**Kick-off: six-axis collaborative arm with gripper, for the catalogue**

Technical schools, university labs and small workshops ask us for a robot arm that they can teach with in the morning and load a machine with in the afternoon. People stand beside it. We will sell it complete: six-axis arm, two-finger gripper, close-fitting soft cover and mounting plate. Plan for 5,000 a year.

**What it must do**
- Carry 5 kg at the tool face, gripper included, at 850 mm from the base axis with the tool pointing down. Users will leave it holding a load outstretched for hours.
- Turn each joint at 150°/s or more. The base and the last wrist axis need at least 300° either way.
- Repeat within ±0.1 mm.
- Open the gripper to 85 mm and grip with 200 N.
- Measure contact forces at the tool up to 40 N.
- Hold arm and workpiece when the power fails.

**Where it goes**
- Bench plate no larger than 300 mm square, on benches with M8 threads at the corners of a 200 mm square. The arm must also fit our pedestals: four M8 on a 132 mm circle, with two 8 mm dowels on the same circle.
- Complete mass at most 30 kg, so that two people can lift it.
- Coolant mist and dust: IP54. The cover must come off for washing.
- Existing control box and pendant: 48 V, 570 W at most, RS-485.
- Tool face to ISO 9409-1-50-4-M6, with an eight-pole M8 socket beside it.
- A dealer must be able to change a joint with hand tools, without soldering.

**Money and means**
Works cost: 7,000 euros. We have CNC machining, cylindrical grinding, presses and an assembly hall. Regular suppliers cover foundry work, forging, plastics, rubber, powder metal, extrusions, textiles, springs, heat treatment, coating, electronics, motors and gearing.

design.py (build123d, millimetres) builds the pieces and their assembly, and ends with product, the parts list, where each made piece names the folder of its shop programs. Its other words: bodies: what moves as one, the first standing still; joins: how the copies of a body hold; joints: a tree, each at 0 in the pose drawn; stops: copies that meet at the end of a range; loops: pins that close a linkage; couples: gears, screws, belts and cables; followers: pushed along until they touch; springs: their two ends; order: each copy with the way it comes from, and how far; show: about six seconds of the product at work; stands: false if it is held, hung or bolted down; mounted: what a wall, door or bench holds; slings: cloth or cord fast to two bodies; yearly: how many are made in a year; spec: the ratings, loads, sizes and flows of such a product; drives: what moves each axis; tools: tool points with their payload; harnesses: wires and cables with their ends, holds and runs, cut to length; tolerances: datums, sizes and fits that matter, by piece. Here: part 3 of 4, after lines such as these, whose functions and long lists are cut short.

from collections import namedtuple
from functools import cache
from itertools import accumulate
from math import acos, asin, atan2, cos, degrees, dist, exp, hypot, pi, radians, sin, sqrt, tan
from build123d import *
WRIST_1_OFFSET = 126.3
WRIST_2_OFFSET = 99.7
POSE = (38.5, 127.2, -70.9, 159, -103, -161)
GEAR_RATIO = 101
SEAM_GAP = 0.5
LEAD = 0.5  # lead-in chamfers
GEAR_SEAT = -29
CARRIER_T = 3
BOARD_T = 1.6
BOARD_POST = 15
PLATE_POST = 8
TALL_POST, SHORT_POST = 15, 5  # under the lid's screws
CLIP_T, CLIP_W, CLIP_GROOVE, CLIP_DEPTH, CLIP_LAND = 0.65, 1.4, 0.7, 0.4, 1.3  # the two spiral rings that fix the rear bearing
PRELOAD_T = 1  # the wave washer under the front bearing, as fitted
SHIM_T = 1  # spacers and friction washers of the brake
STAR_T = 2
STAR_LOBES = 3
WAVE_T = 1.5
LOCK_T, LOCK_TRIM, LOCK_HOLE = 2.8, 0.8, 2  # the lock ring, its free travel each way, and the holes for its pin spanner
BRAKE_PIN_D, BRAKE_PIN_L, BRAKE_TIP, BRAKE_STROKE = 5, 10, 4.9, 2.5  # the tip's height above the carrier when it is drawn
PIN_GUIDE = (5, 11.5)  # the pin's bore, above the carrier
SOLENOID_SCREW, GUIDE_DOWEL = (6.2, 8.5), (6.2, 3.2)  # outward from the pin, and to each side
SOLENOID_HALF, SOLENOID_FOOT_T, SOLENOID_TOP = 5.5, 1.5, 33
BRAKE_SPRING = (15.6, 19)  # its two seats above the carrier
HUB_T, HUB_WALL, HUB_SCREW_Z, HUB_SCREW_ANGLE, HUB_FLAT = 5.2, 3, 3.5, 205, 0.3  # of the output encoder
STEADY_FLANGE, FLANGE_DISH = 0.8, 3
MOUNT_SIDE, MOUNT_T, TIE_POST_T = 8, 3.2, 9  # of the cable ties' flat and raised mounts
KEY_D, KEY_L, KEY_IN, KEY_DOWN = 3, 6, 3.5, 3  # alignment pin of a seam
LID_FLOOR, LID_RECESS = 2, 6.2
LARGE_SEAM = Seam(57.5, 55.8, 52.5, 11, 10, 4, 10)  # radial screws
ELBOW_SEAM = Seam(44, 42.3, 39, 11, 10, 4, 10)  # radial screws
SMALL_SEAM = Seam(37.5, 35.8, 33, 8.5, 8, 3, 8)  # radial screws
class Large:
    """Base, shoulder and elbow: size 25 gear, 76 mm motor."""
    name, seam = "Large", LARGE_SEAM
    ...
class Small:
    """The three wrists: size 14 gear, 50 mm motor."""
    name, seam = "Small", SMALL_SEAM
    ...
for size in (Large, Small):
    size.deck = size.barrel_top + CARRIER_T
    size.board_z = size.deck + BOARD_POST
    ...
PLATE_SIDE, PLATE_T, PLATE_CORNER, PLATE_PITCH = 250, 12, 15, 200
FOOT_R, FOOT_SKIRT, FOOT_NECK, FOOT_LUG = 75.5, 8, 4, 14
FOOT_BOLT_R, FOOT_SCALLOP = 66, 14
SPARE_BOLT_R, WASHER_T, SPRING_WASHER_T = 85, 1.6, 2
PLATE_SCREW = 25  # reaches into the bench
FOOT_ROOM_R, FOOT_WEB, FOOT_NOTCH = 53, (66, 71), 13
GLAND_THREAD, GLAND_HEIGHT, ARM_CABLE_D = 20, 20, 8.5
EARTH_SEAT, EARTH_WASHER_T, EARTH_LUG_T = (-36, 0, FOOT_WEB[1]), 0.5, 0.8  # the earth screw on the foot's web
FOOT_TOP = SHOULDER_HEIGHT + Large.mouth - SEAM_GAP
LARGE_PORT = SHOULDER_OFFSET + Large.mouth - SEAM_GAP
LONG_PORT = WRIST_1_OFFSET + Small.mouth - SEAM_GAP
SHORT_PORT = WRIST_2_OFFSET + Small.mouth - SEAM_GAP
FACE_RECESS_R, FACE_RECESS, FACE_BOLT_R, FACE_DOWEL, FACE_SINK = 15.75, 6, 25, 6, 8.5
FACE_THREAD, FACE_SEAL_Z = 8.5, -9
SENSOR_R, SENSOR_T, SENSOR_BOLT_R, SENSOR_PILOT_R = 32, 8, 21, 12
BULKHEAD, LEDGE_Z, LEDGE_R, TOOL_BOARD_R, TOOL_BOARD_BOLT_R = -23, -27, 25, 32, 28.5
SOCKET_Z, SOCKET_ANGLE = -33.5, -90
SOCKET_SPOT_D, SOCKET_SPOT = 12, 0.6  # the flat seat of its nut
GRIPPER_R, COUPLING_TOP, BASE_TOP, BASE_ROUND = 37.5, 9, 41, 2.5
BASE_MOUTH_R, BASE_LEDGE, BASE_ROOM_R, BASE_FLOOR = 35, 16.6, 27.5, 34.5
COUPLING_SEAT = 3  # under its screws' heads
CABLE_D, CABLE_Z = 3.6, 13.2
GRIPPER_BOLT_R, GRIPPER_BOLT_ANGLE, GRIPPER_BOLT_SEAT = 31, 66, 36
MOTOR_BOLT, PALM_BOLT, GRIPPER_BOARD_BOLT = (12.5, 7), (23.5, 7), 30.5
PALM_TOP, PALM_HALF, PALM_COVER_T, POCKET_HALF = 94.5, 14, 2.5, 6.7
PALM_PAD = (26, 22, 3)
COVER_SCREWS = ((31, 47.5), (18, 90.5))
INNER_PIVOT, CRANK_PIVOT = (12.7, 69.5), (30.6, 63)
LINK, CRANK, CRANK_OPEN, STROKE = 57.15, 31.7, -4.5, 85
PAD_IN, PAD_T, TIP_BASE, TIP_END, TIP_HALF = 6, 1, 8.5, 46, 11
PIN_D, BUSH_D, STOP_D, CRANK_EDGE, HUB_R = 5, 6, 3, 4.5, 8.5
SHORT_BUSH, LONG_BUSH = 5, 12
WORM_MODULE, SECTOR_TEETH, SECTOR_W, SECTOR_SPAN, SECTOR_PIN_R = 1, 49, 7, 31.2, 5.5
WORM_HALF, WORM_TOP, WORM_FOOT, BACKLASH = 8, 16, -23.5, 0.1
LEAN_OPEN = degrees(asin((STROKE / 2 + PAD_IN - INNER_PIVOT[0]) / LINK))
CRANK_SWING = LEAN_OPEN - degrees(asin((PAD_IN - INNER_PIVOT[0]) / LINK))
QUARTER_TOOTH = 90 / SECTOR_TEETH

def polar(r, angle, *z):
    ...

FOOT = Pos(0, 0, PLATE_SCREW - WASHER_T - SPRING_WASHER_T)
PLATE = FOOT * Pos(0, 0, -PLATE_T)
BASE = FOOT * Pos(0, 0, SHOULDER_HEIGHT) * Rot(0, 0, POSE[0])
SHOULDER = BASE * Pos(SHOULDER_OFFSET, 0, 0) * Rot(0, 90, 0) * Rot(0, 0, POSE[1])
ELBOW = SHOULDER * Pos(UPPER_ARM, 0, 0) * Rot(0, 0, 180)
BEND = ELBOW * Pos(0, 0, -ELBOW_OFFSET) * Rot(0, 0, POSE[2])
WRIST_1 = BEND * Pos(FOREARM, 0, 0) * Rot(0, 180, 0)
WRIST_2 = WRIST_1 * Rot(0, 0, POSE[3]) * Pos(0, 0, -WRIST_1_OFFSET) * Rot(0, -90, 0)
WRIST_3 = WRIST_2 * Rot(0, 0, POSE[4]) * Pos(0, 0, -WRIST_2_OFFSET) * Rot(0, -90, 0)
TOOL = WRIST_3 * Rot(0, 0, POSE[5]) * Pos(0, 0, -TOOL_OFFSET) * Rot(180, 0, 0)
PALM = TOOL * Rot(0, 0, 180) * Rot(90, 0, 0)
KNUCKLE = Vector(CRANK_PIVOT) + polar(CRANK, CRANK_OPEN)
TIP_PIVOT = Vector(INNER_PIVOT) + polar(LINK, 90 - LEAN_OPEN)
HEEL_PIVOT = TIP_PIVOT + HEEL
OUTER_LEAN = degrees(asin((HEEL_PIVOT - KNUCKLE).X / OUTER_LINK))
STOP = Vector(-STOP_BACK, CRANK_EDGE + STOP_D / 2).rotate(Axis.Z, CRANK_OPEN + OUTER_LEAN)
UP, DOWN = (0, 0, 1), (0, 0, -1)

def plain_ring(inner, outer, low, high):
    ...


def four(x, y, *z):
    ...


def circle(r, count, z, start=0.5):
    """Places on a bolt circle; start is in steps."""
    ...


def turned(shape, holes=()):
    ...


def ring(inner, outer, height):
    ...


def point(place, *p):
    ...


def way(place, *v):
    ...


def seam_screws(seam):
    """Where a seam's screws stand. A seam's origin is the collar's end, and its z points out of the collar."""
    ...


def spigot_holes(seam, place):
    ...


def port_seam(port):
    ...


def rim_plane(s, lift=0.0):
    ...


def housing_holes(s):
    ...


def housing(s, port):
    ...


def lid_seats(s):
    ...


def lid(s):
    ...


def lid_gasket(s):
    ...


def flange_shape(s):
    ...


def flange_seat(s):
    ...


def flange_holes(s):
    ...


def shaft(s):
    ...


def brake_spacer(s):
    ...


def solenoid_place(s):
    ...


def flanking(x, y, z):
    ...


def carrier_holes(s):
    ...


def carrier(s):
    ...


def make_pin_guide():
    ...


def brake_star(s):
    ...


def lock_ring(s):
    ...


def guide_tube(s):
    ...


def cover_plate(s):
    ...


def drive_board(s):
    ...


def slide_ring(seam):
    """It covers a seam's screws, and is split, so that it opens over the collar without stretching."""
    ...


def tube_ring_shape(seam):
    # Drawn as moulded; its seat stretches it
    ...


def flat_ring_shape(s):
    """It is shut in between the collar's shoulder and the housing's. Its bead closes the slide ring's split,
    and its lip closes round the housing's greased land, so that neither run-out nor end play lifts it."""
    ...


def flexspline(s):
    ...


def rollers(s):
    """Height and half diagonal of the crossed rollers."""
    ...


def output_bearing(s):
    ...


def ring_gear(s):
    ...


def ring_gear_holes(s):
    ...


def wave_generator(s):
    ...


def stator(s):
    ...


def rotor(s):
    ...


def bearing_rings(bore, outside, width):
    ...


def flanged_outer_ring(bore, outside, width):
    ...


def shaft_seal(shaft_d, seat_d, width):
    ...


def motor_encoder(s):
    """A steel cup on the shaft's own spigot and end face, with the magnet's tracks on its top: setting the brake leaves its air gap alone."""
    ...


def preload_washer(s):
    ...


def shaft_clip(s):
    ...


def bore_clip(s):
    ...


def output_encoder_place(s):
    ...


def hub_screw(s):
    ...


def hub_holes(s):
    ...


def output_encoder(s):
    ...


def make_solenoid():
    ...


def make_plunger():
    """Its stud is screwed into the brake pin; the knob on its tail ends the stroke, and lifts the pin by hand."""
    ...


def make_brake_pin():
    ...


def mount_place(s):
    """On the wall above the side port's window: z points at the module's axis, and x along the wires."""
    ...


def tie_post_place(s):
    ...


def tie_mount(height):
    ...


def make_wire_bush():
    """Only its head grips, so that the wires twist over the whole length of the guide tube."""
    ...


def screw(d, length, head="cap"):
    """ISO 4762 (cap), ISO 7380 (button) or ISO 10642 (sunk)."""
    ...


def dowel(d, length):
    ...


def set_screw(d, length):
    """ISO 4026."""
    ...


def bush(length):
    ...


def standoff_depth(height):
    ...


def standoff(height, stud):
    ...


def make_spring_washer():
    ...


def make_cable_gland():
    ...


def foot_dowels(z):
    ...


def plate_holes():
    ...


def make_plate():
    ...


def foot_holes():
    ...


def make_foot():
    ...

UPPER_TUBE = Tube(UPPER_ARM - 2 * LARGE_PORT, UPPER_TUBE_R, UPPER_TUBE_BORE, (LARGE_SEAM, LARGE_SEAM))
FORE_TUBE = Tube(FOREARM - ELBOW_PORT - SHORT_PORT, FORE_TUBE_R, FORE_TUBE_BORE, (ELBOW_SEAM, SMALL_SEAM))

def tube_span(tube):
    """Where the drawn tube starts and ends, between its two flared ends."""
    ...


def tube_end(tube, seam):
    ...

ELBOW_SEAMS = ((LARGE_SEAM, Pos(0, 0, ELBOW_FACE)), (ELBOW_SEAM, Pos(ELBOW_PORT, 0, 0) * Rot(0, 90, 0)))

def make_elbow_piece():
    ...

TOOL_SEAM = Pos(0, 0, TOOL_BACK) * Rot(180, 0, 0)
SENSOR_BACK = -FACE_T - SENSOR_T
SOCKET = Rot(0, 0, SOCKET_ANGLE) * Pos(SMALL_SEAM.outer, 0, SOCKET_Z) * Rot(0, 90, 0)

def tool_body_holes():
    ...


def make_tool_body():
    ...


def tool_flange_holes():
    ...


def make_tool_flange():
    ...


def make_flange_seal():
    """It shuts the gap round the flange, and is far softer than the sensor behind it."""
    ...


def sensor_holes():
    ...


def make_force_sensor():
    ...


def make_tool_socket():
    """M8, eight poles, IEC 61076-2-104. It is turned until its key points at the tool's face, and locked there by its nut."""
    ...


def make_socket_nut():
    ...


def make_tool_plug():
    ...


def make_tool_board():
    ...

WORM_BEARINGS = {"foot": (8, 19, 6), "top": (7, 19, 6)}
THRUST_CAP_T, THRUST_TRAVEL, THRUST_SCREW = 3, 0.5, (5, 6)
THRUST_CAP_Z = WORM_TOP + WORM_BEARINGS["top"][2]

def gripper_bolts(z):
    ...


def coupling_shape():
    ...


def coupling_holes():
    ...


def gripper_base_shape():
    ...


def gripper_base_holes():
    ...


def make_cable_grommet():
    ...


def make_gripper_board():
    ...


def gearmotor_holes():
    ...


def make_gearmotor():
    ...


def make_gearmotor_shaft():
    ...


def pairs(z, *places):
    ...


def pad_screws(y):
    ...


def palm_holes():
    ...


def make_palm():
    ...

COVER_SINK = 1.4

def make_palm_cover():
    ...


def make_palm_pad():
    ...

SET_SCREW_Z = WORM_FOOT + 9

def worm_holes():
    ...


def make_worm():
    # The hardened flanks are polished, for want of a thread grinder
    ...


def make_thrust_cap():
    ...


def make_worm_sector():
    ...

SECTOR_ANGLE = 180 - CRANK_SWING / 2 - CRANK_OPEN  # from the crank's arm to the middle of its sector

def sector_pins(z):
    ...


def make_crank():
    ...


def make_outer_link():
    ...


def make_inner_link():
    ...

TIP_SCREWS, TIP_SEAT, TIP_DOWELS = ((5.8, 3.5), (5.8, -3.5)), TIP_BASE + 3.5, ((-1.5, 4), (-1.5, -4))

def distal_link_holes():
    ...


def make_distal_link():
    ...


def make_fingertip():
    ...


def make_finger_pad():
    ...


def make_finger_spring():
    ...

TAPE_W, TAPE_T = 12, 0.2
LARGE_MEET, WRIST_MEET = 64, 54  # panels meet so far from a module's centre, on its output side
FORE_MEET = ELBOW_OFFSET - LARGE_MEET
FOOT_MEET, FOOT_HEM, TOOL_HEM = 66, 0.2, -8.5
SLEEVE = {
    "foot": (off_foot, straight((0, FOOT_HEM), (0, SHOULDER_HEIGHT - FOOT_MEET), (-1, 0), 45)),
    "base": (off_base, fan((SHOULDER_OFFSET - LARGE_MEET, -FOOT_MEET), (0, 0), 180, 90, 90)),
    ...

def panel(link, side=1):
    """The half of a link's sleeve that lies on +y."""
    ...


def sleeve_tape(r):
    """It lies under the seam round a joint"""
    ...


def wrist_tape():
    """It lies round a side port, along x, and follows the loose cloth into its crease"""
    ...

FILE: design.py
# ---------------------------------------------------------------- the sizes and sides of the pieces above
def make_large_housing():
    return housing(Large, LARGE_PORT)


def make_small_housing():
    return housing(Small, SHORT_PORT)


def make_long_housing():
    return housing(Small, LONG_PORT)


def make_large_lid():
    return lid(Large)


def make_large_gasket():
    return lid_gasket(Large)


def make_large_flange():
    return turned(flange_shape(Large), flange_holes(Large))


def make_large_shaft():
    return shaft(Large)


def make_large_brake_spacer():
    return brake_spacer(Large)


def make_large_carrier():
    return carrier(Large)


def make_large_brake_star():
    return brake_star(Large)


def make_large_lock_ring():
    return lock_ring(Large)


def make_large_guide_tube():
    return guide_tube(Large)


def make_large_cover_plate():
    return cover_plate(Large)


def make_large_board():
    return drive_board(Large)


def make_large_slide_ring():
    return slide_ring(LARGE_SEAM)


def make_large_flat_ring():
    return turned(flat_ring_shape(Large))


def make_small_lid():
    return lid(Small)


def make_small_gasket():
    return lid_gasket(Small)


def make_small_flange():
    return turned(flange_shape(Small), flange_holes(Small))


def make_small_shaft():
    return shaft(Small)


def make_small_brake_spacer():
    return brake_spacer(Small)


def make_small_carrier():
    return carrier(Small)


def make_small_brake_star():
    return brake_star(Small)


def make_small_lock_ring():
    return lock_ring(Small)


def make_small_guide_tube():
    return guide_tube(Small)


def make_small_cover_plate():
    return cover_plate(Small)


def make_small_board():
    return drive_board(Small)


def make_small_slide_ring():
    return slide_ring(SMALL_SEAM)


def make_small_flat_ring():
    return turned(flat_ring_shape(Small))


def make_large_tube_ring():
    return turned(tube_ring_shape(LARGE_SEAM))


def make_elbow_tube_ring():
    return turned(tube_ring_shape(ELBOW_SEAM))


def make_small_tube_ring():
    return turned(tube_ring_shape(SMALL_SEAM))


def make_upper_tube():
    return turned(plain_ring(UPPER_TUBE.bore, UPPER_TUBE.r, *tube_span(UPPER_TUBE)))


def make_forearm_tube():
    return turned(plain_ring(FORE_TUBE.bore, FORE_TUBE.r, *tube_span(FORE_TUBE)))


def make_large_tube_end():
    return tube_end(UPPER_TUBE, LARGE_SEAM)


def make_elbow_tube_end():
    return tube_end(FORE_TUBE, ELBOW_SEAM)


def make_small_tube_end():
    return tube_end(FORE_TUBE, SMALL_SEAM)


def make_coupling():
    return turned(coupling_shape(), coupling_holes())


def make_gripper_base():
    return turned(gripper_base_shape(), gripper_base_holes())


def make_sleeve_foot_left():
    return panel("foot")


def make_sleeve_foot_right():
    return mirror(panel("foot", -1), Plane.XZ)


def make_sleeve_base_left():
    return panel("base")


def make_sleeve_base_right():
    return mirror(panel("base", -1), Plane.XZ)


def make_sleeve_upper_arm_left():
    return panel("upper arm")


def make_sleeve_upper_arm_right():
    return mirror(panel("upper arm", -1), Plane.XZ)


def make_sleeve_forearm_left():
    return panel("forearm")


def make_sleeve_forearm_right():
    return mirror(panel("forearm", -1), Plane.XZ)

def make_sleeve_wrist_1_left():
    return panel("wrist 1")


def make_sleeve_wrist_1_right():
    return mirror(panel("wrist 1", -1), Plane.XZ)


def make_sleeve_wrist_2_left():
    return panel("wrist 2")


def make_sleeve_wrist_2_right():
    return mirror(panel("wrist 2", -1), Plane.XZ)


def make_sleeve_tool_left():
    return panel("tool")


def make_sleeve_tool_right():
    return mirror(panel("tool", -1), Plane.XZ)


# ---------------------------------------------------------------- assembly
Junction = namedtuple("Junction", "seam place body collar spigot rings")
Module = namedtuple("Module", "joint size number housing place body output")


def module(joint, size, number, housing, place, body, seam_at, output_body, collar):
    own = lambda piece: f"{size.name} {piece}-{number}"
    return Module(joint, size, number, housing, place, body, Junction(size.seam, seam_at, output_body, collar, own("flange"), (own("slide ring"), own("flat ring"))))


LINKS = ("frame", "shoulder link", "upper arm", "forearm", "wrist 1 link", "wrist 2 link", "tool end")
MODULES = [
    module("base", Large, 1, "Large housing-1", BASE, LINKS[1], FOOT * Pos(0, 0, FOOT_TOP), LINKS[0], "Foot-1"),
    module("shoulder", Large, 2, "Large housing-2", SHOULDER, LINKS[2], BASE * port_seam(LARGE_PORT), LINKS[1], "Large housing-1"),
    module("elbow", Large, 3, "Large housing-3", ELBOW, LINKS[2], BEND * ELBOW_SEAMS[0][1], LINKS[3], "Elbow piece-1"),
    module("wrist 1", Small, 1, "Small housing-1", WRIST_1, LINKS[3], WRIST_2 * port_seam(LONG_PORT), LINKS[4], "Long housing-1"),
    module("wrist 2", Small, 2, "Long housing-1", WRIST_2, LINKS[4], WRIST_3 * port_seam(SHORT_PORT), LINKS[5], "Small housing-2"),
    module("wrist 3", Small, 3, "Small housing-2", WRIST_3, LINKS[5], TOOL * TOOL_SEAM, LINKS[6], "Tool body-1"),
]
TUBE_SEAMS = [
    Junction(LARGE_SEAM, SHOULDER * port_seam(LARGE_PORT), LINKS[2], "Large housing-2", "Large tube end-1", ("Large tube ring-1",)),
    Junction(LARGE_SEAM, ELBOW * port_seam(LARGE_PORT), LINKS[2], "Large housing-3", "Large tube end-2", ("Large tube ring-2",)),
    Junction(ELBOW_SEAM, BEND * ELBOW_SEAMS[1][1], LINKS[3], "Elbow piece-1", "Elbow tube end-1", ("Elbow tube ring-1",)),
    Junction(SMALL_SEAM, WRIST_1 * port_seam(SHORT_PORT), LINKS[3], "Small housing-1", "Small tube end-1", ("Small tube ring-1",)),
]
SEAMS = [m.output for m in MODULES] + TUBE_SEAMS
SOLENOIDS = [m.place * solenoid_place(m.size) for m in MODULES]
WIRE_BUSH = WRIST_3 * Pos(0, 0, Small.flange_back + FLANGE_DISH)
CORNERS = [FOOT * Pos(p) for p in four(PLATE_PITCH / 2, PLATE_PITCH / 2, 0)]
TOOL_BOARD = TOOL * Pos(0, 0, LEDGE_Z) * Rot(180, 0, 0)
GRIPPER_BOARD = TOOL * Pos(0, 0, BASE_LEDGE) * Rot(180, 0, 0)
GROMMET = TOOL * Rot(0, 0, SOCKET_ANGLE) * Pos(GRIPPER_R, 0, CABLE_Z) * Rot(0, 90, 0)
FINGERS = (PALM, PALM * Rot(0, 180, 0))
CRANK_AT = Pos(CRANK_PIVOT) * Rot(0, 0, CRANK_OPEN)
OUTER_AT = Pos(KNUCKLE) * Rot(0, 0, -OUTER_LEAN)
WORM = PALM * Pos(0, CRANK_PIVOT[1], 0) * Rot(-90, 0, 0) * Rot(0, 0, -SECTOR_TEETH * (CRANK_SWING / 2 + QUARTER_TOOTH))


def at(places, piece):
    return [place * piece for place in places]


def levels(*heights):
    return [Pos(0, 0, z) for z in heights]


def hanging(points, frame=Pos()):
    """Places for screws that go in upward."""
    return [frame * Pos(p) * Rot(180, 0, 0) for p in points]


def in_modules(size, piece, places=(Pos(),)):
    return at([m.place * p for m in MODULES if m.size is size for p in places], piece)


def on_outputs(size, piece, places=(Pos(),)):
    return at([m.output.place * Pos(0, 0, SEAM_GAP - size.mouth) * p for m in MODULES if m.size is size for p in places], piece)


def in_fingers(piece, places):
    return at([finger * p for finger in FINGERS for p in places], piece)


def lid_posts(height):
    return [m.place * Pos(x, y, z - height) for m in MODULES for (x, y, z), post in zip(lid_seats(m.size), m.size.lid_posts) if post == height]


if __name__ == "__main__":
    assembly = Compound(children=[
        PLATE * make_plate(),  # Plate-1
        *at(CORNERS, ring(4.2, 8, WASHER_T)),  # Plate washer
        *at([p * Pos(0, 0, WASHER_T) for p in CORNERS], make_spring_washer()),  # Spring washer
        *at([p * Pos(0, 0, WASHER_T + SPRING_WASHER_T) for p in CORNERS], screw(8, PLATE_SCREW)),  # Plate screw
        *at([FOOT * Pos(p) for p in foot_dowels(-8)], dowel(8, 16)),  # Foot dowel
        FOOT * make_foot(),  # Foot-1
        FOOT * Pos(0, 0, FOOT_WEB[0]) * make_cable_gland(),  # Cable gland-1
        FOOT * Pos(EARTH_SEAT) * ring(2.15, 4, EARTH_WASHER_T),  # Earth washer-1
        FOOT * Pos(EARTH_SEAT) * Pos(0, 0, EARTH_WASHER_T + EARTH_LUG_T) * screw(4, 8),  # Earth screw-1
        *at([FOOT * Pos(p) for p in circle(FOOT_BOLT_R, 4, FOOT_LUG)], screw(8, 25)),  # Foot screw
        *at([BASE, SHOULDER, ELBOW], make_large_housing()),  # Large housing
        *at([WRIST_1, WRIST_3], make_small_housing()),  # Small housing
        WRIST_2 * make_long_housing(),  # Long housing-1
        *in_modules(Large, shaft_seal(*Large.seal), [Pos(0, 0, GEAR_SEAT + LEAD)]),  # Large shaft seal
        *on_outputs(Large, shaft_seal(*Large.nose_seal), hanging([(0, 0, Large.nose_seal_top)])),  # Large nose seal
        *in_modules(Large, stator(Large)),  # Large stator
        *in_modules(Large, rotor(Large)),  # Large rotor
        *in_modules(Large, make_large_shaft()),  # Large shaft
        *in_modules(Large, bearing_rings(*Large.bearing)[0], levels(Large.front_bearing_z, Large.rear_bearing_z)),  # Large inner ring
        *in_modules(Large, bearing_rings(*Large.bearing)[1], levels(Large.front_bearing_z, Large.rear_bearing_z)),  # Large outer ring
        *in_modules(Large, preload_washer(Large), levels(Large.washer_z)),  # Large preload washer
        *in_modules(Large, shaft_clip(Large), levels(Large.rear_bearing_top)),  # Large shaft clip
        *in_modules(Large, bore_clip(Large), levels(Large.rear_bearing_z - CLIP_T)),  # Large bore clip
        *in_modules(Large, make_large_carrier()),  # Large carrier
        *in_modules(Large, wave_generator(Large)),  # Large wave generator
        *in_modules(Large, flexspline(Large)),  # Large flexspline
        *in_modules(Large, output_bearing(Large)),  # Large output bearing
        *on_outputs(Large, ring_gear(Large)),  # Large ring gear
        *in_modules(Large, screw(Large.seam.screw, Large.gear_screw_length), hanging(circle(Large.gear_bolt_r, Large.gear_bolts, Large.gear_top))),  # Large gear screw
        *on_outputs(Large, make_large_flange()),  # Large flange
        *on_outputs(Large, screw(Large.seam.screw, Large.flange_screw_length), hanging(circle(Large.flange_bolt_r, Large.seam.count, flange_seat(Large), 0))),  # Large flange screw
        *in_modules(Large, make_large_brake_spacer(), levels(Large.stack_z, Large.stack_z + 3 * SHIM_T + STAR_T)),  # Large brake spacer
        *in_modules(Large, ring(Large.shaft_end_r + 0.05, Large.shim_r, SHIM_T), levels(Large.stack_z + SHIM_T, Large.stack_z + 2 * SHIM_T + STAR_T)),  # Large friction washer
        *in_modules(Large, make_large_brake_star(), [Pos(0, 0, Large.stack_z + 2 * SHIM_T) * Rot(0, 0, Large.brake_angle + 180 / STAR_LOBES)]),  # Large brake star
        *in_modules(Large, ring(Large.shaft_end_r + 0.1, Large.shim_r - 1, WAVE_T), [Pos(0, 0, Large.lock_z - WAVE_T)]),  # Large wave spring
        *in_modules(Large, make_large_lock_ring(), [Pos(0, 0, Large.lock_z)]),  # Large lock ring
        *in_modules(Large, motor_encoder(Large), levels(Large.encoder_z)),  # Large motor encoder
        *in_modules(Large, make_large_guide_tube(), [Rot(0, 0, HUB_SCREW_ANGLE)]),  # Large guide tube
        *in_modules(Large, bearing_rings(*Large.steady)[0], levels(Large.steady_z)),  # Large steady inner ring
        *in_modules(Large, flanged_outer_ring(*Large.steady), levels(Large.steady_z)),  # Large steady outer ring
        *in_modules(Large, make_large_board(), [Pos(0, 0, Large.board_z) * Rot(0, 0, Large.board_angle)]),  # Large board
        *in_modules(Large, output_encoder(Large), [output_encoder_place(Large)]),  # Large output encoder
        *in_modules(Large, make_large_cover_plate(), [Pos(0, 0, Large.cover_z)]),  # Large cover plate
        *in_modules(Large, make_large_gasket(), [rim_plane(Large).location]),  # Large gasket
        *in_modules(Large, make_large_lid()),  # Large lid
        *in_modules(Small, shaft_seal(*Small.seal), [Pos(0, 0, GEAR_SEAT + LEAD)]),  # Small shaft seal
        *on_outputs(Small, shaft_seal(*Small.nose_seal), hanging([(0, 0, Small.nose_seal_top)])),  # Small nose seal
        *in_modules(Small, stator(Small)),  # Small stator
        *in_modules(Small, rotor(Small)),  # Small rotor
        *in_modules(Small, make_small_shaft()),  # Small shaft
        *in_modules(Small, bearing_rings(*Small.bearing)[0], levels(Small.front_bearing_z, Small.rear_bearing_z)),  # Small inner ring
        *in_modules(Small, bearing_rings(*Small.bearing)[1], levels(Small.front_bearing_z, Small.rear_bearing_z)),  # Small outer ring
        *in_modules(Small, preload_washer(Small), levels(Small.washer_z)),  # Small preload washer
        *in_modules(Small, shaft_clip(Small), levels(Small.rear_bearing_top)),  # Small shaft clip
        *in_modules(Small, bore_clip(Small), levels(Small.rear_bearing_z - CLIP_T)),  # Small bore clip
        *in_modules(Small, make_small_carrier()),  # Small carrier
        *in_modules(Small, wave_generator(Small)),  # Small wave generator
        *in_modules(Small, flexspline(Small)),  # Small flexspline
        *in_modules(Small, output_bearing(Small)),  # Small output bearing
        *on_outputs(Small, ring_gear(Small)),  # Small ring gear
        *in_modules(Small, screw(Small.seam.screw, Small.gear_screw_length), hanging(circle(Small.gear_bolt_r, Small.gear_bolts, Small.gear_top))),  # Small gear screw
        *on_outputs(Small, make_small_flange()),  # Small flange
        *on_outputs(Small, screw(Small.seam.screw, Small.flange_screw_length), hanging(circle(Small.flange_bolt_r, Small.seam.count, flange_seat(Small), 0))),  # Small flange screw
        *in_modules(Small, make_small_brake_spacer(), levels(Small.stack_z, Small.stack_z + 3 * SHIM_T + STAR_T)),  # Small brake spacer
        *in_modules(Small, ring(Small.shaft_end_r + 0.05, Small.shim_r, SHIM_T), levels(Small.stack_z + SHIM_T, Small.stack_z + 2 * SHIM_T + STAR_T)),  # Small friction washer
        *in_modules(Small, make_small_brake_star(), [Pos(0, 0, Small.stack_z + 2 * SHIM_T) * Rot(0, 0, Small.brake_angle + 180 / STAR_LOBES)]),  # Small brake star
        *in_modules(Small, ring(Small.shaft_end_r + 0.1, Small.shim_r - 1, WAVE_T), [Pos(0, 0, Small.lock_z - WAVE_T)]),  # Small wave spring
        *in_modules(Small, make_small_lock_ring(), [Pos(0, 0, Small.lock_z)]),  # Small lock ring
        *in_modules(Small, motor_encoder(Small), levels(Small.encoder_z)),  # Small motor encoder
        *in_modules(Small, make_small_guide_tube(), [Rot(0, 0, HUB_SCREW_ANGLE)]),  # Small guide tube
        *in_modules(Small, bearing_rings(*Small.steady)[0], levels(Small.steady_z)),  # Small steady inner ring
        *in_modules(Small, flanged_outer_ring(*Small.steady), levels(Small.steady_z)),  # Small steady outer ring
        *in_modules(Small, make_small_board(), [Pos(0, 0, Small.board_z) * Rot(0, 0, Small.board_angle)]),  # Small board
        *in_modules(Small, output_encoder(Small), [output_encoder_place(Small)]),  # Small output encoder
        *in_modules(Small, make_small_cover_plate(), [Pos(0, 0, Small.cover_z)]),  # Small cover plate
        *in_modules(Small, make_small_gasket(), [rim_plane(Small).location]),  # Small gasket
        *in_modules(Small, make_small_lid()),  # Small lid
        *at([m.place * output_encoder_place(m.size) * hub_screw(m.size) for m in MODULES], set_screw(2.5, HUB_WALL)),  # Encoder screw
        *at(SOLENOIDS, make_pin_guide()),  # Pin guide
        *at([p * Pos(spot) for p in SOLENOIDS for spot in flanking(*GUIDE_DOWEL, -CARRIER_T)], dowel(KEY_D, 8)),  # Guide dowel
        *at([p * Pos(0, 0, BRAKE_TIP) for p in SOLENOIDS], make_brake_pin()),  # Brake pin
        *at(SOLENOIDS, make_solenoid()),  # Solenoid
        *at(SOLENOIDS, make_plunger()),  # Plunger
        *at([p * Pos(0, 0, BRAKE_SPRING[0]) for p in SOLENOIDS], ring(2.7, 3.1, BRAKE_SPRING[1] - BRAKE_SPRING[0])),  # Brake spring
        *at([p * Pos(spot) for p in SOLENOIDS for spot in flanking(*SOLENOID_SCREW, PIN_GUIDE[1] + SOLENOID_FOOT_T)], screw(3, 16, "button")),  # Solenoid screw
        *at([m.place * mount_place(m.size) for m in MODULES], tie_mount(MOUNT_T)),  # Tie mount
        *at([m.place * tie_post_place(m.size) for m in MODULES], tie_mount(TIE_POST_T)),  # Tie post
        WIRE_BUSH * make_wire_bush(),  # Wire bush-1
        *at([m.place * Pos(polar(m.size.post_r, a, m.size.deck)) for m in MODULES for a in m.size.post_angles], standoff(BOARD_POST, 8)),  # Board standoff
        *at([m.place * Pos(polar(m.size.post_r, a, m.size.board_z + BOARD_T)) for m in MODULES for a in m.size.post_angles], standoff(PLATE_POST, 6)),  # Plate standoff
        *at(lid_posts(TALL_POST), standoff(TALL_POST, 6)),  # Tall standoff
        *at(lid_posts(SHORT_POST), standoff(SHORT_POST, 6)),  # Short standoff
        *at([m.place * Pos(x, y, z + LID_FLOOR) for m in MODULES for x, y, z in lid_seats(m.size)], screw(3, 5, "button")),  # Lid screw
        TUBE_SEAMS[0].place * make_upper_tube(),  # Upper tube-1
        *at([j.place for j in TUBE_SEAMS[:2]], make_large_tube_end()),  # Large tube end
        TUBE_SEAMS[2].place * make_elbow_tube_end(),  # Elbow tube end-1
        TUBE_SEAMS[3].place * make_small_tube_end(),  # Small tube end-1
        BEND * make_elbow_piece(),  # Elbow piece-1
        TUBE_SEAMS[2].place * make_forearm_tube(),  # Forearm tube-1
        *at([j.place * Pos(j.seam.seat - KEY_IN, 0, -KEY_DOWN) * Rot(0, 90, 0) for j in SEAMS], dowel(KEY_D, KEY_L)),  # Alignment pin
        *at([j.place * p for j in SEAMS if j.seam.screw == LARGE_SEAM.screw for p in seam_screws(j.seam)], screw(LARGE_SEAM.screw, LARGE_SEAM.screw_length, "sunk")),  # Large seam screw
        *at([m.output.place for m in MODULES if m.size is Large], make_large_slide_ring()),  # Large slide ring
        *at([m.output.place for m in MODULES if m.size is Large], make_large_flat_ring()),  # Large flat ring
        *at([j.place * p for j in SEAMS if j.seam.screw == SMALL_SEAM.screw for p in seam_screws(j.seam)], screw(SMALL_SEAM.screw, SMALL_SEAM.screw_length, "sunk")),  # Small seam screw
        *at([m.output.place for m in MODULES if m.size is Small], make_small_slide_ring()),  # Small slide ring
        *at([m.output.place for m in MODULES if m.size is Small], make_small_flat_ring()),  # Small flat ring
        *at([j.place for j in TUBE_SEAMS[:2]], make_large_tube_ring()),  # Large tube ring
        TUBE_SEAMS[2].place * make_elbow_tube_ring(),  # Elbow tube ring-1
        TUBE_SEAMS[3].place * make_small_tube_ring(),  # Small tube ring-1
        TOOL * make_tool_body(),  # Tool body-1
        TOOL * make_force_sensor(),  # Force sensor-1
        TOOL * make_tool_flange(),  # Tool flange-1
        TOOL * Pos(0, 0, FACE_SEAL_Z) * make_flange_seal(),  # Flange seal-1
        *at(hanging(circle(SENSOR_BOLT_R, 4, SENSOR_BACK + 4.5, 0.25), TOOL), screw(4, 10)),  # Tool flange screw
        *at(hanging(circle(SENSOR_BOLT_R, 4, BULKHEAD, 0.75), TOOL), screw(3, 8)),  # Sensor screw
        TOOL_BOARD * make_tool_board(),  # Tool board-1
        *at(hanging(circle(TOOL_BOARD_BOLT_R, 4, LEDGE_Z - BOARD_T), TOOL), screw(2.5, 5)),  # Tool board screw
        TOOL * SOCKET * make_tool_socket(),  # Tool socket-1
        TOOL * SOCKET * Pos(0, 0, -SOCKET_SPOT) * make_socket_nut(),  # Socket nut-1
        TOOL * SOCKET * make_tool_plug(),  # Tool plug-1
        TOOL * make_coupling(),  # Coupling-1
        TOOL * Pos(polar(FACE_BOLT_R, SOCKET_ANGLE, -5)) * dowel(FACE_DOWEL, 12),  # Coupling dowel-1
        *at([TOOL * Pos(p) for p in circle(FACE_BOLT_R, 4, COUPLING_SEAT)], screw(6, 10)),  # Coupling screw
        TOOL * make_gripper_base(),  # Gripper base-1
        *at([TOOL * Pos(p) for p in gripper_bolts(GRIPPER_BOLT_SEAT)], screw(5, 35)),  # Gripper screw
        GROMMET * make_cable_grommet(),  # Cable grommet-1
        GRIPPER_BOARD * make_gripper_board(),  # Gripper board-1
        *at([GRIPPER_BOARD * Pos(p) for p in circle(GRIPPER_BOARD_BOLT, 2, BOARD_T, 0)], screw(2.5, 6)),  # Gripper board screw
        TOOL * make_gearmotor(),  # Gearmotor-1
        WORM * make_gearmotor_shaft(),  # Gearmotor shaft-1
        *at([TOOL * Pos(p) for p in four(*MOTOR_BOLT, BASE_TOP - 0.1)], screw(3, 8, "sunk")),  # Gearmotor screw
        WORM * make_worm(),  # Worm-1
        WORM * Pos(6, 0, SET_SCREW_Z) * Rot(0, 90, 0) * set_screw(3, 4),  # Set screw-1
        WORM * Pos(0, 0, WORM_FOOT) * bearing_rings(*WORM_BEARINGS["foot"])[0],  # Worm foot inner ring-1
        WORM * Pos(0, 0, WORM_FOOT) * bearing_rings(*WORM_BEARINGS["foot"])[1],  # Worm foot outer ring-1
        WORM * Pos(0, 0, WORM_TOP) * bearing_rings(*WORM_BEARINGS["top"])[0],  # Worm top inner ring-1
        WORM * Pos(0, 0, WORM_TOP) * bearing_rings(*WORM_BEARINGS["top"])[1],  # Worm top outer ring-1
        WORM * Pos(0, 0, THRUST_CAP_Z) * make_thrust_cap(),  # Thrust cap-1
        WORM * Pos(0, 0, THRUST_CAP_Z + THRUST_CAP_T + THRUST_SCREW[1]) * set_screw(*THRUST_SCREW),  # Thrust screw-1
        PALM * make_palm(),  # Palm-1
        *at(hanging(four(*PALM_BOLT, BASE_FLOOR), TOOL), screw(3, 12)),  # Palm screw
        PALM * make_palm_cover(),  # Palm cover-1
        *at([PALM * Pos(p) for p in pairs(PALM_HALF - COVER_SINK, *COVER_SCREWS)], screw(2.5, 6, "button")),  # Cover screw
        PALM * Pos(0, PALM_TOP, 0) * Rot(-90, 0, 0) * make_palm_pad(),  # Palm pad-1
        *at([PALM * Pos(p) * Rot(-90, 0, 0) for p in pad_screws(PALM_TOP + PALM_PAD[2] - 0.1)], screw(3, 8, "sunk")),  # Pad screw
        *at([PALM * Pos(x, y, z) for x, y, depth in pairs(POCKET_HALF, CRANK_PIVOT) + pairs(PALM_HALF - SHORT_BUSH, INNER_PIVOT) for z in (-depth - SHORT_BUSH, depth)], bush(SHORT_BUSH)),  # Palm bush
        *in_fingers(make_crank(), [CRANK_AT]),  # Crank
        *at([f * CRANK_AT * Rot(0, 0, SECTOR_ANGLE) * Rot(over, 0, 0) * Rot(0, 0, -QUARTER_TOOTH) for f, over in zip(FINGERS, (0, 180))], make_worm_sector()),  # Worm sector
        *in_fingers(dowel(STOP_D, 12), [CRANK_AT * Pos(p) for p in sector_pins(-6)]),  # Sector pin
        *in_fingers(dowel(PIN_D, 24), [CRANK_AT * Pos(0, 0, -12)]),  # Crank pin
        *in_fingers(make_outer_link(), [OUTER_AT]),  # Outer link
        *in_fingers(dowel(STOP_D, 24), [OUTER_AT * Pos(STOP.X, STOP.Y, -12)]),  # Stop pin
        *in_fingers(make_inner_link(), [Pos(INNER_PIVOT) * Rot(0, 0, 90 - LEAN_OPEN)]),  # Inner link
        *in_fingers(dowel(PIN_D, 10), [Pos(*INNER_PIVOT, z) for z in (-18, 8)]),  # Stub pin
        *in_fingers(dowel(PIN_D, 28), [Pos(p.X, p.Y, -14) for p in (KNUCKLE, HEEL_PIVOT, TIP_PIVOT)]),  # Link pin
        *in_fingers(bush(LONG_BUSH), [Pos(p.X, p.Y, -LONG_BUSH / 2) for p in (KNUCKLE, HEEL_PIVOT, TIP_PIVOT)]),  # Link bush
        *in_fingers(make_distal_link(), [Pos(TIP_PIVOT)]),  # Distal link
        *in_fingers(make_finger_spring(), [Pos(HEEL_PIVOT)]),  # Finger spring
        *in_fingers(make_fingertip(), [Pos(TIP_PIVOT)]),  # Fingertip
        *in_fingers(dowel(2, 6), [Pos(TIP_PIVOT + (x, TIP_BASE - 3, z)) * Rot(-90, 0, 0) for x, z in TIP_DOWELS]),  # Fingertip dowel
        *in_fingers(screw(3, 8), [Pos(TIP_PIVOT + (x, TIP_SEAT, z)) * Rot(-90, 0, 0) for x, z in TIP_SCREWS]),  # Fingertip screw
        *in_fingers(make_finger_pad(), [Pos(TIP_PIVOT + (-PAD_IN, (TIP_BASE + TIP_END) / 2)) * Rot(0, 90, 0)]),  # Finger pad
        FOOT * Rot(0, 0, POSE[0]) * make_sleeve_foot_left(),  # Sleeve foot left-1
        FOOT * Rot(0, 0, POSE[0]) * make_sleeve_foot_right(),  # Sleeve foot right-1
        BASE * make_sleeve_base_left(),  # Sleeve base left-1
        BASE * make_sleeve_base_right(),  # Sleeve base right-1
        SHOULDER * make_sleeve_upper_arm_left(),  # Sleeve upper arm left-1
        SHOULDER * make_sleeve_upper_arm_right(),  # Sleeve upper arm right-1
        BEND * make_sleeve_forearm_left(),  # Sleeve forearm left-1
        BEND * make_sleeve_forearm_right(),  # Sleeve forearm right-1
        WRIST_2 * make_sleeve_wrist_1_left(),  # Sleeve wrist 1 left-1
        WRIST_2 * make_sleeve_wrist_1_right(),  # Sleeve wrist 1 right-1
        WRIST_3 * make_sleeve_wrist_2_left(),  # Sleeve wrist 2 left-1
        WRIST_3 * make_sleeve_wrist_2_right(),  # Sleeve wrist 2 right-1
        TOOL * make_sleeve_tool_left(),  # Sleeve tool left-1
        TOOL * make_sleeve_tool_right(),  # Sleeve tool right-1
        *at([BASE * Pos(0, 0, -FOOT_MEET), SHOULDER * Pos(0, 0, -LARGE_MEET), ELBOW * Pos(0, 0, -LARGE_MEET)], sleeve_tape(Large.radius)),  # Arm tape
        *at([WRIST_2 * Pos(WRIST_1_OFFSET - FORE_MEET, 0), WRIST_3 * Pos(WRIST_2_OFFSET - WRIST_MEET, 0)], wrist_tape()),  # Wrist tape
        WRIST_3 * Pos(0, 0, -WRIST_MEET) * sleeve_tape(Small.radius),  # Cuff tape-1
    ])


# ---------------------------------------------------------------- pieces
ALU, HARD_ALU, CAST, DIE_CAST = "aluminium 6061-T6", "aluminium 7075-T6", "aluminium A356", "aluminium A380"
GEAR_STEEL, BRONZE = "case-hardening steel 16MnCr5", "phosphor bronze"
GREY, BLUE, YELLOW, BLACK, BRIGHT = "#6f7275 paint", "#8fc1e3 plastic", "#ffc800 fabric", "black anodised", "aluminium"


def made(name, material, finish, **more):
    return {name: {"folder": name.lower().replace(" ", "_"), "material": material, "finish": finish, **more}}


def bought(name, what, material=None, finish=None, grams=None, **more):
    return {name: {"bought": what, **{k: v for k, v in (("material", material), ("finish", finish), ("grams", grams)) if v}, **more}}


def thread(male, d, pitch, start, end):
    return {"male": male, "d": d, "pitch": pitch, "from": [0, 0, start], "to": [0, 0, end]}


def threads(holes):
    return [{"male": False, "d": h.d, "pitch": h.pitch, "from": list(h.at), "to": list(Vector(h.at) + Vector(h.along) * h.depth)} for h in holes if h.kind == "tap"]


def band_piece(name):
    return made(name, "rubber NBR", "black rubber")


def module_pieces(s, gear, motor, bearing, steady, brake_newtons, preload_newtons, grams):
    n, nut, shim = s.name, 2 * s.shaft_end_r, f"{2 * s.shaft_end_r:g} x {2 * s.shim_r} x {SHIM_T}"
    magnet = f"nonius magnet ring {2 * s.encoder_r:g} mm, 32 and 31 pole pairs, {s.pole} mm poles"
    return {
        **bought(f"{n} shaft seal", "shaft seal {} x {} x {}".format(*s.seal), "rubber NBR", "black rubber", 2),
        **bought(f"{n} nose seal", "shaft seal {} x {} x {}".format(*s.nose_seal), "rubber NBR", "black rubber", 1.5),
        **bought(f"{n} stator", motor, "steel", "copper", grams["stator"]),
        **bought(f"{n} rotor", motor, "steel", "blackened steel", grams["rotor"]),
        **made(f"{n} shaft", "alloy steel 42CrMo4", "steel", threads=[thread(True, nut, 1, s.encoder_z, s.lock_z - 2 * LOCK_TRIM)]),
        **bought(f"{n} inner ring", bearing), **bought(f"{n} outer ring", bearing),
        **bought(f"{n} steady inner ring", steady, "steel", "steel", grams["steady"] / 3), **bought(f"{n} steady outer ring", steady, "steel", "steel", grams["steady"] * 2 / 3),
        **bought(f"{n} preload washer", f"wave washer for a {s.bearing[1]} mm bore, free height 2, {preload_newtons} N at {PRELOAD_T}", "spring steel", "blackened steel", 1),
        **bought(f"{n} shaft clip", f"spiral retaining ring for a {s.bearing[0]} mm shaft, {CLIP_T} thick", "spring steel", "blackened steel", 0.5, flexible=True),
        **bought(f"{n} bore clip", f"spiral retaining ring for a {s.bearing[1]} mm bore, {CLIP_T} thick", "spring steel", "blackened steel", 0.7, flexible=True),
        **made(f"{n} carrier", ALU, BRIGHT, threads=threads(carrier_holes(s))),
        **bought(f"{n} wave generator", gear, "steel", "steel", grams["wave generator"]),
        **bought(f"{n} flexspline", gear, "steel", "blackened steel", grams["flexspline"]),
        **bought(f"{n} output bearing", gear, "steel", "steel", grams["output bearing"]),
        **bought(f"{n} ring gear", gear, "steel", "steel", grams["ring gear"], threads=threads(ring_gear_holes(s))),
        **bought(f"{n} gear screw", f"ISO4762 M{s.seam.screw}x{s.gear_screw_length}"),
        **made(f"{n} flange", HARD_ALU, BRIGHT, threads=threads(flange_holes(s))),
        **bought(f"{n} flange screw", f"ISO4762 M{s.seam.screw}x{s.flange_screw_length}"),
        **made(f"{n} brake spacer", "steel C45", "blackened steel"),
        **bought(f"{n} friction washer", f"sintered friction washer {shim}", "sintered bronze", "bronze", grams["shim"]),
        **made(f"{n} brake star", "steel C45", "blackened steel"),
        **bought(f"{n} wave spring", f"nested wave spring for a {nut:g} mm shaft, free height 3, {brake_newtons} N at {WAVE_T}", "spring steel", "steel", 2),
        **made(f"{n} lock ring", "stainless steel 303", "stainless steel", threads=[thread(False, nut, 1, 0, LOCK_T)]),
        **bought(f"{n} motor encoder", f"{magnet}, on a steel cup", "steel", "#303236 plastic", 7),
        **made(f"{n} guide tube", ALU, BRIGHT),
        **made(f"{n} board", "FR4", "green"),
        **bought(f"{n} output encoder", f"{magnet}, on a steel hub", "steel", "#303236 plastic", grams["encoder"],
                 threads=threads(hub_holes(s))),
        **made(f"{n} cover plate", "aluminium 5052-H32", BRIGHT),
        **made(f"{n} gasket", "foam", "black rubber"),
        **made(f"{n} lid", "PP", BLUE),
        **bought(f"{n} seam screw", f"ISO10642 M{s.seam.screw}x{s.seam.screw_length}"),
        **made(f"{n} slide ring", "PTFE", "grey plastic", flexible=True),
        **band_piece(f"{n} flat ring"),
    }


def standoff_piece(name, height, stud):
    return bought(name, f"hexagon spacer M3 x {height}, male-female, stud {stud}", "brass", "nickel", round(0.14 * height + 0.3, 1),
                  threads=[thread(True, 3, 0.5, 0, -stud), thread(False, 3, 0.5, height, height - standoff_depth(height))])


SOLENOID = "pull solenoid 96 ohm, 1.5 W held, 24 W for 50 ms, 5 mm plunger, 2.5 mm stroke, with a return spring of 0.7 to 1.0 N"
GEARMOTOR = "flat brushless gear motor 43 mm, 24 V, 1.1 ohm, planetary 10:1 inside its stator, 1.25 N m peak at 4 A"
TAPE = f"knitted elastic seam tape {TAPE_W} x {TAPE_T}, cut to length"
PIECES = {
    **made("Plate", "mild steel S235", "zinc steel", threads=threads(plate_holes())),
    **bought("Plate washer", "ISO7089 M8", finish="zinc steel"), **bought("Spring washer", "spring washer DIN 127 B8", "spring steel", "zinc steel", 1.6),
    **bought("Plate screw", "ISO4762 M8x25", finish="zinc steel"), **bought("Foot dowel", "ISO2338 8x16"), **bought("Foot screw", "ISO4762 M8x25"),
    **made("Foot", CAST, BRIGHT, threads=threads(foot_holes())),
    **bought("Cable gland", "EMC cable gland M20 x 1.5 for 7 to 13 mm, IP68", "brass", "nickel", 32, threads=[thread(True, GLAND_THREAD, 1.5, 0, 6)]),
    **bought("Earth washer", "serrated lock washer DIN 6798 A 4.3", "spring steel", "zinc steel", 0.15), **bought("Earth screw", "ISO4762 M4x8", finish="zinc steel"),
    **made("Large housing", DIE_CAST, GREY, threads=threads(housing_holes(Large))),

    **made("Small housing", DIE_CAST, GREY, threads=threads(housing_holes(Small))),
    **made("Long housing", DIE_CAST, GREY, threads=threads(housing_holes(Small))),
    **module_pieces(Large, "hollow strain wave reducer, size 25, high-torque series, 101:1, with crossed rollers; limits 140 N m average, 204 repeated, 369 momentary",
                    "frameless brushless motor 76 x 30, 48 V, 1.44 N m at 9 A, 1.9 N m peak", "BEARING 6805", "flanged ball bearing F6702, 15 x 21 x 4", 200, 60,
                    {"stator": 450, "rotor": 150, "wave generator": 185, "flexspline": 105, "output bearing": 470, "ring gear": 680, "shim": 3, "encoder": 14, "steady": 3.6}),
    **module_pieces(Small, "hollow strain wave reducer, size 14, high-torque series, 101:1, with crossed rollers; limits 14 N m average, 36 repeated, 70 momentary",
                    "frameless brushless motor 50 x 21, 48 V, 0.18 N m at 1.5 A, 0.36 N m peak", "BEARING 6803", "flanged ball bearing F6700, 10 x 15 x 4", 50, 30,
                    {"stator": 125, "rotor": 32, "wave generator": 35, "flexspline": 50, "output bearing": 150, "ring gear": 175, "shim": 1.5, "encoder": 10, "steady": 2.1}),
    **bought("Solenoid", SOLENOID, "steel", "zinc steel", 12), **bought("Brake spring", SOLENOID, "spring steel", "steel", 0.1),
    **bought("Plunger", SOLENOID, "steel", "steel", 2.4, threads=[thread(True, 3, 0.5, BRAKE_TIP + BRAKE_PIN_L, BRAKE_TIP + BRAKE_PIN_L - 4)]),
    **bought("Brake pin", f"hardened and ground pull dowel DIN 7979, {BRAKE_PIN_D} x {BRAKE_PIN_L}, 60 HRC", "steel", "steel", 1.3, threads=[thread(False, 3, 0.5, BRAKE_PIN_L, BRAKE_PIN_L - 5)]),
    **made("Pin guide", "sintered steel", "blackened steel"), **bought("Guide dowel", f"ISO2338 {KEY_D}x8"),
    **bought("Tie mount", f"cable tie mount {MOUNT_SIDE} x {MOUNT_SIDE}, heat-stabilised, for epoxy", "PA6", "black plastic", 0.2),
    **bought("Tie post", f"stand-off cable tie mount {MOUNT_SIDE} x {MOUNT_SIDE} x {TIE_POST_T}, heat-stabilised, for epoxy", "PA6", "black plastic", 0.3),
    **bought("Wire bush", f"split strain relief bush for a {2 * Small.guide_bore_r:g} mm bore", "silicone", "black rubber", 0.3),
    **bought("Encoder screw", f"ISO4026 M2.5x{HUB_WALL}"),
    **bought("Solenoid screw", "ISO7380 M3x16"), **bought("Lid screw", "ISO7380 M3x5", finish="stainless steel"), **bought("Alignment pin", f"ISO2338 {KEY_D}x{KEY_L}"),
    **standoff_piece("Board standoff", BOARD_POST, 8), **standoff_piece("Plate standoff", PLATE_POST, 6),
    **standoff_piece("Tall standoff", TALL_POST, 6), **standoff_piece("Short standoff", SHORT_POST, 6),
    **made("Upper tube", ALU, BRIGHT), **made("Forearm tube", ALU, BRIGHT),
    **made("Large tube end", ALU, BRIGHT, threads=threads(spigot_holes(LARGE_SEAM, Pos()))),
    **made("Elbow tube end", ALU, BRIGHT, threads=threads(spigot_holes(ELBOW_SEAM, Pos()))),
    **made("Small tube end", ALU, BRIGHT, threads=threads(spigot_holes(SMALL_SEAM, Pos()))),
    **made("Elbow piece", CAST, GREY),
    **band_piece("Large tube ring"), **band_piece("Elbow tube ring"), **band_piece("Small tube ring"),
    **made("Tool body", ALU, BRIGHT, threads=threads(tool_body_holes())),
    **made("Tool flange", HARD_ALU, BRIGHT, threads=threads(tool_flange_holes())),
    **bought("Force sensor", "six-axis force and torque sensor, 50 N, 10 N m, 3.3 V serial", "aluminium", "#b9a46a paint", 65, threads=threads(sensor_holes())),
    **bought("Tool flange screw", "ISO4762 M4x10"), **bought("Sensor screw", "ISO4762 M3x8"), **bought("Tool board screw", "ISO4762 M2.5x5"),
    **made("Tool board", "FR4", "green"),
    **bought("Tool socket", "M8 panel socket, 8 poles, with leads", "brass", "nickel", 4, threads=[thread(True, 8, 1, 7, -4.5)]),
    **bought("Socket nut", "sealing lock nut M8 x 1, with an O-ring in its face", "brass", "nickel", 0.8, threads=[thread(False, 8, 1, 0, 2.5)]),
    **bought("Flange seal", "O-ring 60 x 2, silicone 50 Shore A", "silicone", "black rubber", 0.7),
    **bought("Tool plug", "M8 angled plug, 8 poles, moulded on its cable", "PA6", "black plastic", 5, threads=[thread(False, 8, 1, 2.2, 7)]),
    **made("Coupling", ALU, BLACK, threads=threads(coupling_holes())),
    **bought("Coupling dowel", "ISO2338 6x12"), **bought("Coupling screw", "ISO4762 M6x10"), **bought("Gripper screw", "ISO4762 M5x35", finish="blackened steel"),
    **made("Gripper base", ALU, BLACK, threads=threads(gripper_base_holes())),
    **bought("Cable grommet", "strain relief grommet, moulded on its 3.6 mm cable", "rubber NBR", "black rubber", 0.2),
    **made("Gripper board", "FR4", "green"), **bought("Gripper board screw", "ISO4762 M2.5x6"),
    **bought("Gearmotor", GEARMOTOR, "steel", "steel", 110, threads=threads(gearmotor_holes())), **bought("Gearmotor shaft", GEARMOTOR, "steel", "steel", 3),
    **bought("Gearmotor screw", "ISO10642 M3x8"), **bought("Set screw", "ISO4026 M3x4"),
    **made("Worm", GEAR_STEEL, "steel", threads=threads(worm_holes())),
    **{k: v for end, name in zip(WORM_BEARINGS, ("719/8 AC", "707 AC")) for part, grams in (("inner", 2), ("outer", 5))
       for k, v in bought(f"Worm {end} {part} ring", "angular contact ball bearing {}, {} x {} x {}".format(name, *WORM_BEARINGS[end]), "steel", "steel", grams).items()},
    **made("Thrust cap", "alloy steel 42CrMo4", "steel"), **bought("Thrust screw", "ISO4026 M{}x{}".format(*THRUST_SCREW)),
    **made("Palm", ALU, BLACK, threads=threads(palm_holes())), **made("Palm cover", ALU, BLACK), **made("Palm pad", "aluminium 5052-H32", BRIGHT),
    **bought("Palm screw", "ISO4762 M3x12"), **bought("Cover screw", "ISO7380 M2.5x6", finish="stainless steel"), **bought("Pad screw", "ISO10642 M3x8", finish="stainless steel"),
    **bought("Palm bush", f"wrapped plain bush {PIN_D} x {BUSH_D} x {SHORT_BUSH}", "phosphor bronze", "bronze", 0.3),
    **bought("Link bush", f"wrapped plain bush {PIN_D} x {BUSH_D} x {LONG_BUSH}", "phosphor bronze", "bronze", 0.8),
    **made("Crank", ALU, BRIGHT), **made("Worm sector", BRONZE, "bronze"),
    **made("Outer link", ALU, BLACK), **made("Inner link", ALU, BLACK), **made("Distal link", ALU, BLACK, threads=threads(distal_link_holes())),
    **bought("Sector pin", "ISO2338 3x12"), **bought("Crank pin", "ISO2338 5x24"), **bought("Stop pin", "ISO2338 3x24", finish="blackened steel"),
    **bought("Stub pin", "ISO2338 5x10", finish="stainless steel"), **bought("Link pin", "ISO2338 5x28", finish="stainless steel"),
    **made("Finger spring", "stainless spring steel 301", "stainless steel", flexible=True),
    **made("Fingertip", ALU, BRIGHT), **bought("Fingertip dowel", "ISO2338 2x6"), **bought("Fingertip screw", "ISO4762 M3x8", finish="stainless steel"),
    **made("Finger pad", "rubber NBR", "#2a2a2e rubber"),
    **{k: v for link in SLEEVE for side in ("left", "right") for k, v in made(f"Sleeve {link} {side}", "fabric", YELLOW).items()},
    **bought("Arm tape", TAPE, "fabric", YELLOW, 1.2), **bought("Wrist tape", TAPE, "fabric", YELLOW, 0.8), **bought("Cuff tape", TAPE, "fabric", YELLOW, 0.8),
}


# ---------------------------------------------------------------- bodies, joins and order
def own(m, piece):
    return f"{m.size.name} {piece}-{m.number}"


def numbered(name, count, before=0):
    return [f"{name}-{before + k + 1}" for k in range(count)]


def several(m, piece, count):
    return numbered(f"{m.size.name} {piece}", count, (m.number - 1) * count)


def shared(name, owners, owner, count):
    """One owner's copies of a piece of which each owner has count(owner)."""
    return numbered(name, count(owner), sum(count(o) for o in owners[:owners.index(owner)]))


def per_post(m, name):
    return shared(name, MODULES, m, lambda o: len(o.size.post_angles))


def lid_standoffs(m):
    return [c for name, height in (("Tall standoff", TALL_POST), ("Short standoff", SHORT_POST)) for c in shared(name, MODULES, m, lambda o: o.size.lid_posts.count(height))]


def per_joint(m, name, count=1):
    return shared(name, MODULES, m, lambda o: count)


def alignment_pin(j):
    return f"Alignment pin-{SEAMS.index(j) + 1}"


def screws_of(j):
    return shared("Small seam screw" if j.seam is SMALL_SEAM else "Large seam screw", SEAMS, j, lambda o: o.seam.count * (o.seam.screw == j.seam.screw))


def put(copies, place=None, direction=UP, travel=130):
    return {"put": [copies] if isinstance(copies, str) else copies, **({"from": way(place, *direction), "travel": travel} if place else {})}


def hinge(name, on, moves, place, **more):
    return {"name": name, "type": "hinge", "on": on, "moves": moves, "at": point(place), "axis": way(place, *UP), **more}


BODIES, JOINS, JOINTS, COUPLES, DRIVES, STOPS, SPRINGS, LOOPS, FOLLOWERS = {link: [] for link in LINKS}, [], [], [], [], [], [], [], []

for j in SEAMS:
    BODIES[j.body] += [alignment_pin(j), *screws_of(j), *j.rings]
    # Each ring grips what lies under it: the split one springs shut, and the black one is stretched on.
    JOINS += [[alignment_pin(j), j.spigot, "press"], *([outer, inner, "press"] for outer, inner in zip(j.rings, (j.collar, *j.rings)))]

for k, m in enumerate(MODULES):
    inner, outer, rotor_body, brake_body = several(m, "inner ring", 2), several(m, "outer ring", 2), f"{m.joint} rotor", f"{m.joint} brake"
    solenoid, plunger, pin, spring, guide, mount, tie_post = (per_joint(m, name)[0] for name in ("Solenoid", "Plunger", "Brake pin", "Brake spring", "Pin guide", "Tie mount", "Tie post"))
    BODIES[m.body] += [m.housing, *(own(m, p) for p in ("shaft seal", "stator", "preload washer", "carrier", "bore clip", "flexspline", "output bearing", "board", "cover plate", "steady outer ring", "gasket", "lid")),
                       *outer, *several(m, "gear screw", m.size.gear_bolts), solenoid, spring, guide, mount, tie_post, *per_joint(m, "Guide dowel", 2), *per_joint(m, "Solenoid screw", 2), *per_post(m, "Board standoff"),
                       *per_post(m, "Plate standoff"), *lid_standoffs(m), *per_post(m, "Lid screw")]
    BODIES[m.output.body] += [*(own(m, p) for p in ("ring gear", "nose seal", "flange", "guide tube", "output encoder", "steady inner ring")),
                              *several(m, "flange screw", m.size.seam.count), *per_joint(m, "Encoder screw")]
    BODIES[rotor_body] = [*(own(m, p) for p in ("shaft", "shaft clip", "rotor", "wave generator", "brake star", "wave spring", "lock ring", "motor encoder")),
                          *inner, *several(m, "brake spacer", 2), *several(m, "friction washer", 2)]
    BODIES[brake_body] = [plunger, pin]
    JOINS += [[own(m, "stator"), m.housing, "glue"], [own(m, "rotor"), own(m, "shaft"), "glue"], [own(m, "shaft seal"), m.housing, "press"],
              [own(m, "wave generator"), own(m, "shaft"), "press"], *([c, own(m, "shaft"), "press"] for c in inner),
              [own(m, "lock ring"), own(m, "shaft"), "glue"],  # thread locker, once the brake's slip is set
              [own(m, "motor encoder"), own(m, "shaft"), "glue"], [own(m, "guide tube"), own(m, "flange"), "press"], [own(m, "steady inner ring"), own(m, "guide tube"), "press"],
              [own(m, "nose seal"), own(m, "ring gear"), "press"], *([c, own(m, "carrier"), "press"] for c in per_joint(m, "Guide dowel", 2)),
              [mount, m.housing, "glue"], [tie_post, own(m, "cover plate"), "glue"]]
    JOINTS += [hinge(m.joint, LINKS[k], LINKS[k + 1], m.place * Pos(0, 0, rollers(m.size)[0]), range=[-360, 360]), hinge(rotor_body, m.body, rotor_body, m.place),
               {**hinge(brake_body, m.body, brake_body, SOLENOIDS[k] * Pos(0, 0, BRAKE_SPRING[1]), range=[-BRAKE_STROKE, 0]), "type": "slide"}]
    COUPLES.append({"follows": rotor_body, "drive": m.joint, "ratio": GEAR_RATIO if m.body == LINKS[k] else -GEAR_RATIO, "between": [own(m, "wave generator"), own(m, "ring gear")], "unit": True})
    # The motor's torque, times the ratio, times 0.8
    DRIVES += [{"joint": m.joint, "by": [own(m, "stator"), own(m, "rotor")], "rated": 115 if m.size is Large else 14, "peak": 150 if m.size is Large else 28, "speed": 180, "brake": True},
               {"joint": brake_body, "by": [solenoid, plunger], "rated": 1.5, "peak": 3, "speed": 100}]
    STOPS += [{"joint": brake_body, "at": end, "between": [plunger, solenoid]} for end in (-BRAKE_STROKE, 0)]
    SPRINGS.append({"copy": spring, "from": [m.body, point(SOLENOIDS[k], 0, 0, BRAKE_SPRING[1])], "to": [brake_body, point(SOLENOIDS[k], 0, 0, BRAKE_SPRING[0])]})

BODIES["frame"] += ["Plate-1", "Foot-1"]
BODIES["forearm"] += ["Elbow piece-1"]
# A tube's two ends are bonded in a jig, which sets their distance and clocks them by their alignment pins.
# The butt faces and the spigots are masked from the anodising, and silver-filled epoxy on the butts earths the tube.
TUBES = {"upper tube": ("Upper tube-1", TUBE_SEAMS[:2]), "forearm tube": ("Forearm tube-1", TUBE_SEAMS[2:])}
for tube_copy, ends in TUBES.values():
    BODIES[ends[0].body] += [tube_copy, *(j.spigot for j in ends)]
    JOINS += [[j.spigot, tube_copy, "glue"] for j in ends]
BODIES["tool end"] += [c for name, count in {
    "Tool body": 1, "Force sensor": 1, "Tool flange": 1, "Tool flange screw": 4, "Sensor screw": 4, "Tool board": 1, "Tool board screw": 4, "Tool socket": 1, "Tool plug": 1,
    "Flange seal": 1, "Socket nut": 1, "Wire bush": 1,
    "Coupling": 1, "Coupling dowel": 1, "Coupling screw": 4, "Gripper base": 1, "Gripper screw": 4, "Cable grommet": 1, "Gripper board": 1, "Gripper board screw": 2, "Gearmotor": 1,
    "Gearmotor screw": 4, "Worm foot outer ring": 1, "Worm top outer ring": 1, "Palm": 1, "Palm screw": 4, "Palm cover": 1, "Cover screw": 4, "Palm pad": 1, "Pad screw": 2,
    "Palm bush": 8, "Thrust cap": 1, "Thrust screw": 1}.items() for c in numbered(name, count)]
BODIES["worm"] = ["Worm-1", "Gearmotor shaft-1", "Set screw-1", "Worm foot inner ring-1", "Worm top inner ring-1"]
JOINS += [*([c, "Plate-1", "press"] for c in numbered("Foot dowel", 2)), ["Coupling dowel-1", "Coupling-1", "press"],
          ["Wire bush-1", "Small guide tube-3", "press"], ["Cable grommet-1", "Gripper base-1", "snap"], ["Worm foot inner ring-1", "Worm-1", "press"],
          *([c, ("Palm-1", "Palm cover-1")[k % 2], "press"] for k, c in enumerate(numbered("Palm bush", 8)))]
JOINTS.append(hinge("worm", "tool end", "worm", WORM))
CRANK_JOINTS = ("grip", "second crank")
COUPLES += [{"follows": "worm", "drive": "grip", "ratio": SECTOR_TEETH, "between": ["Worm-1", "Worm sector-1"]},
            {"follows": "second crank", "drive": "worm", "ratio": 1 / SECTOR_TEETH, "between": ["Worm sector-2", "Worm-1"]}]
# The throated bronze sectors touch the hard, polished worm along lines: 420 MPa at a full grip and 240 at the rated torque, in grease at 0.4 m/s.
DRIVES.append({"joint": "grip", "by": ["Gearmotor-1", "Gearmotor shaft-1"], "rated": 9, "peak": 27, "speed": 80})
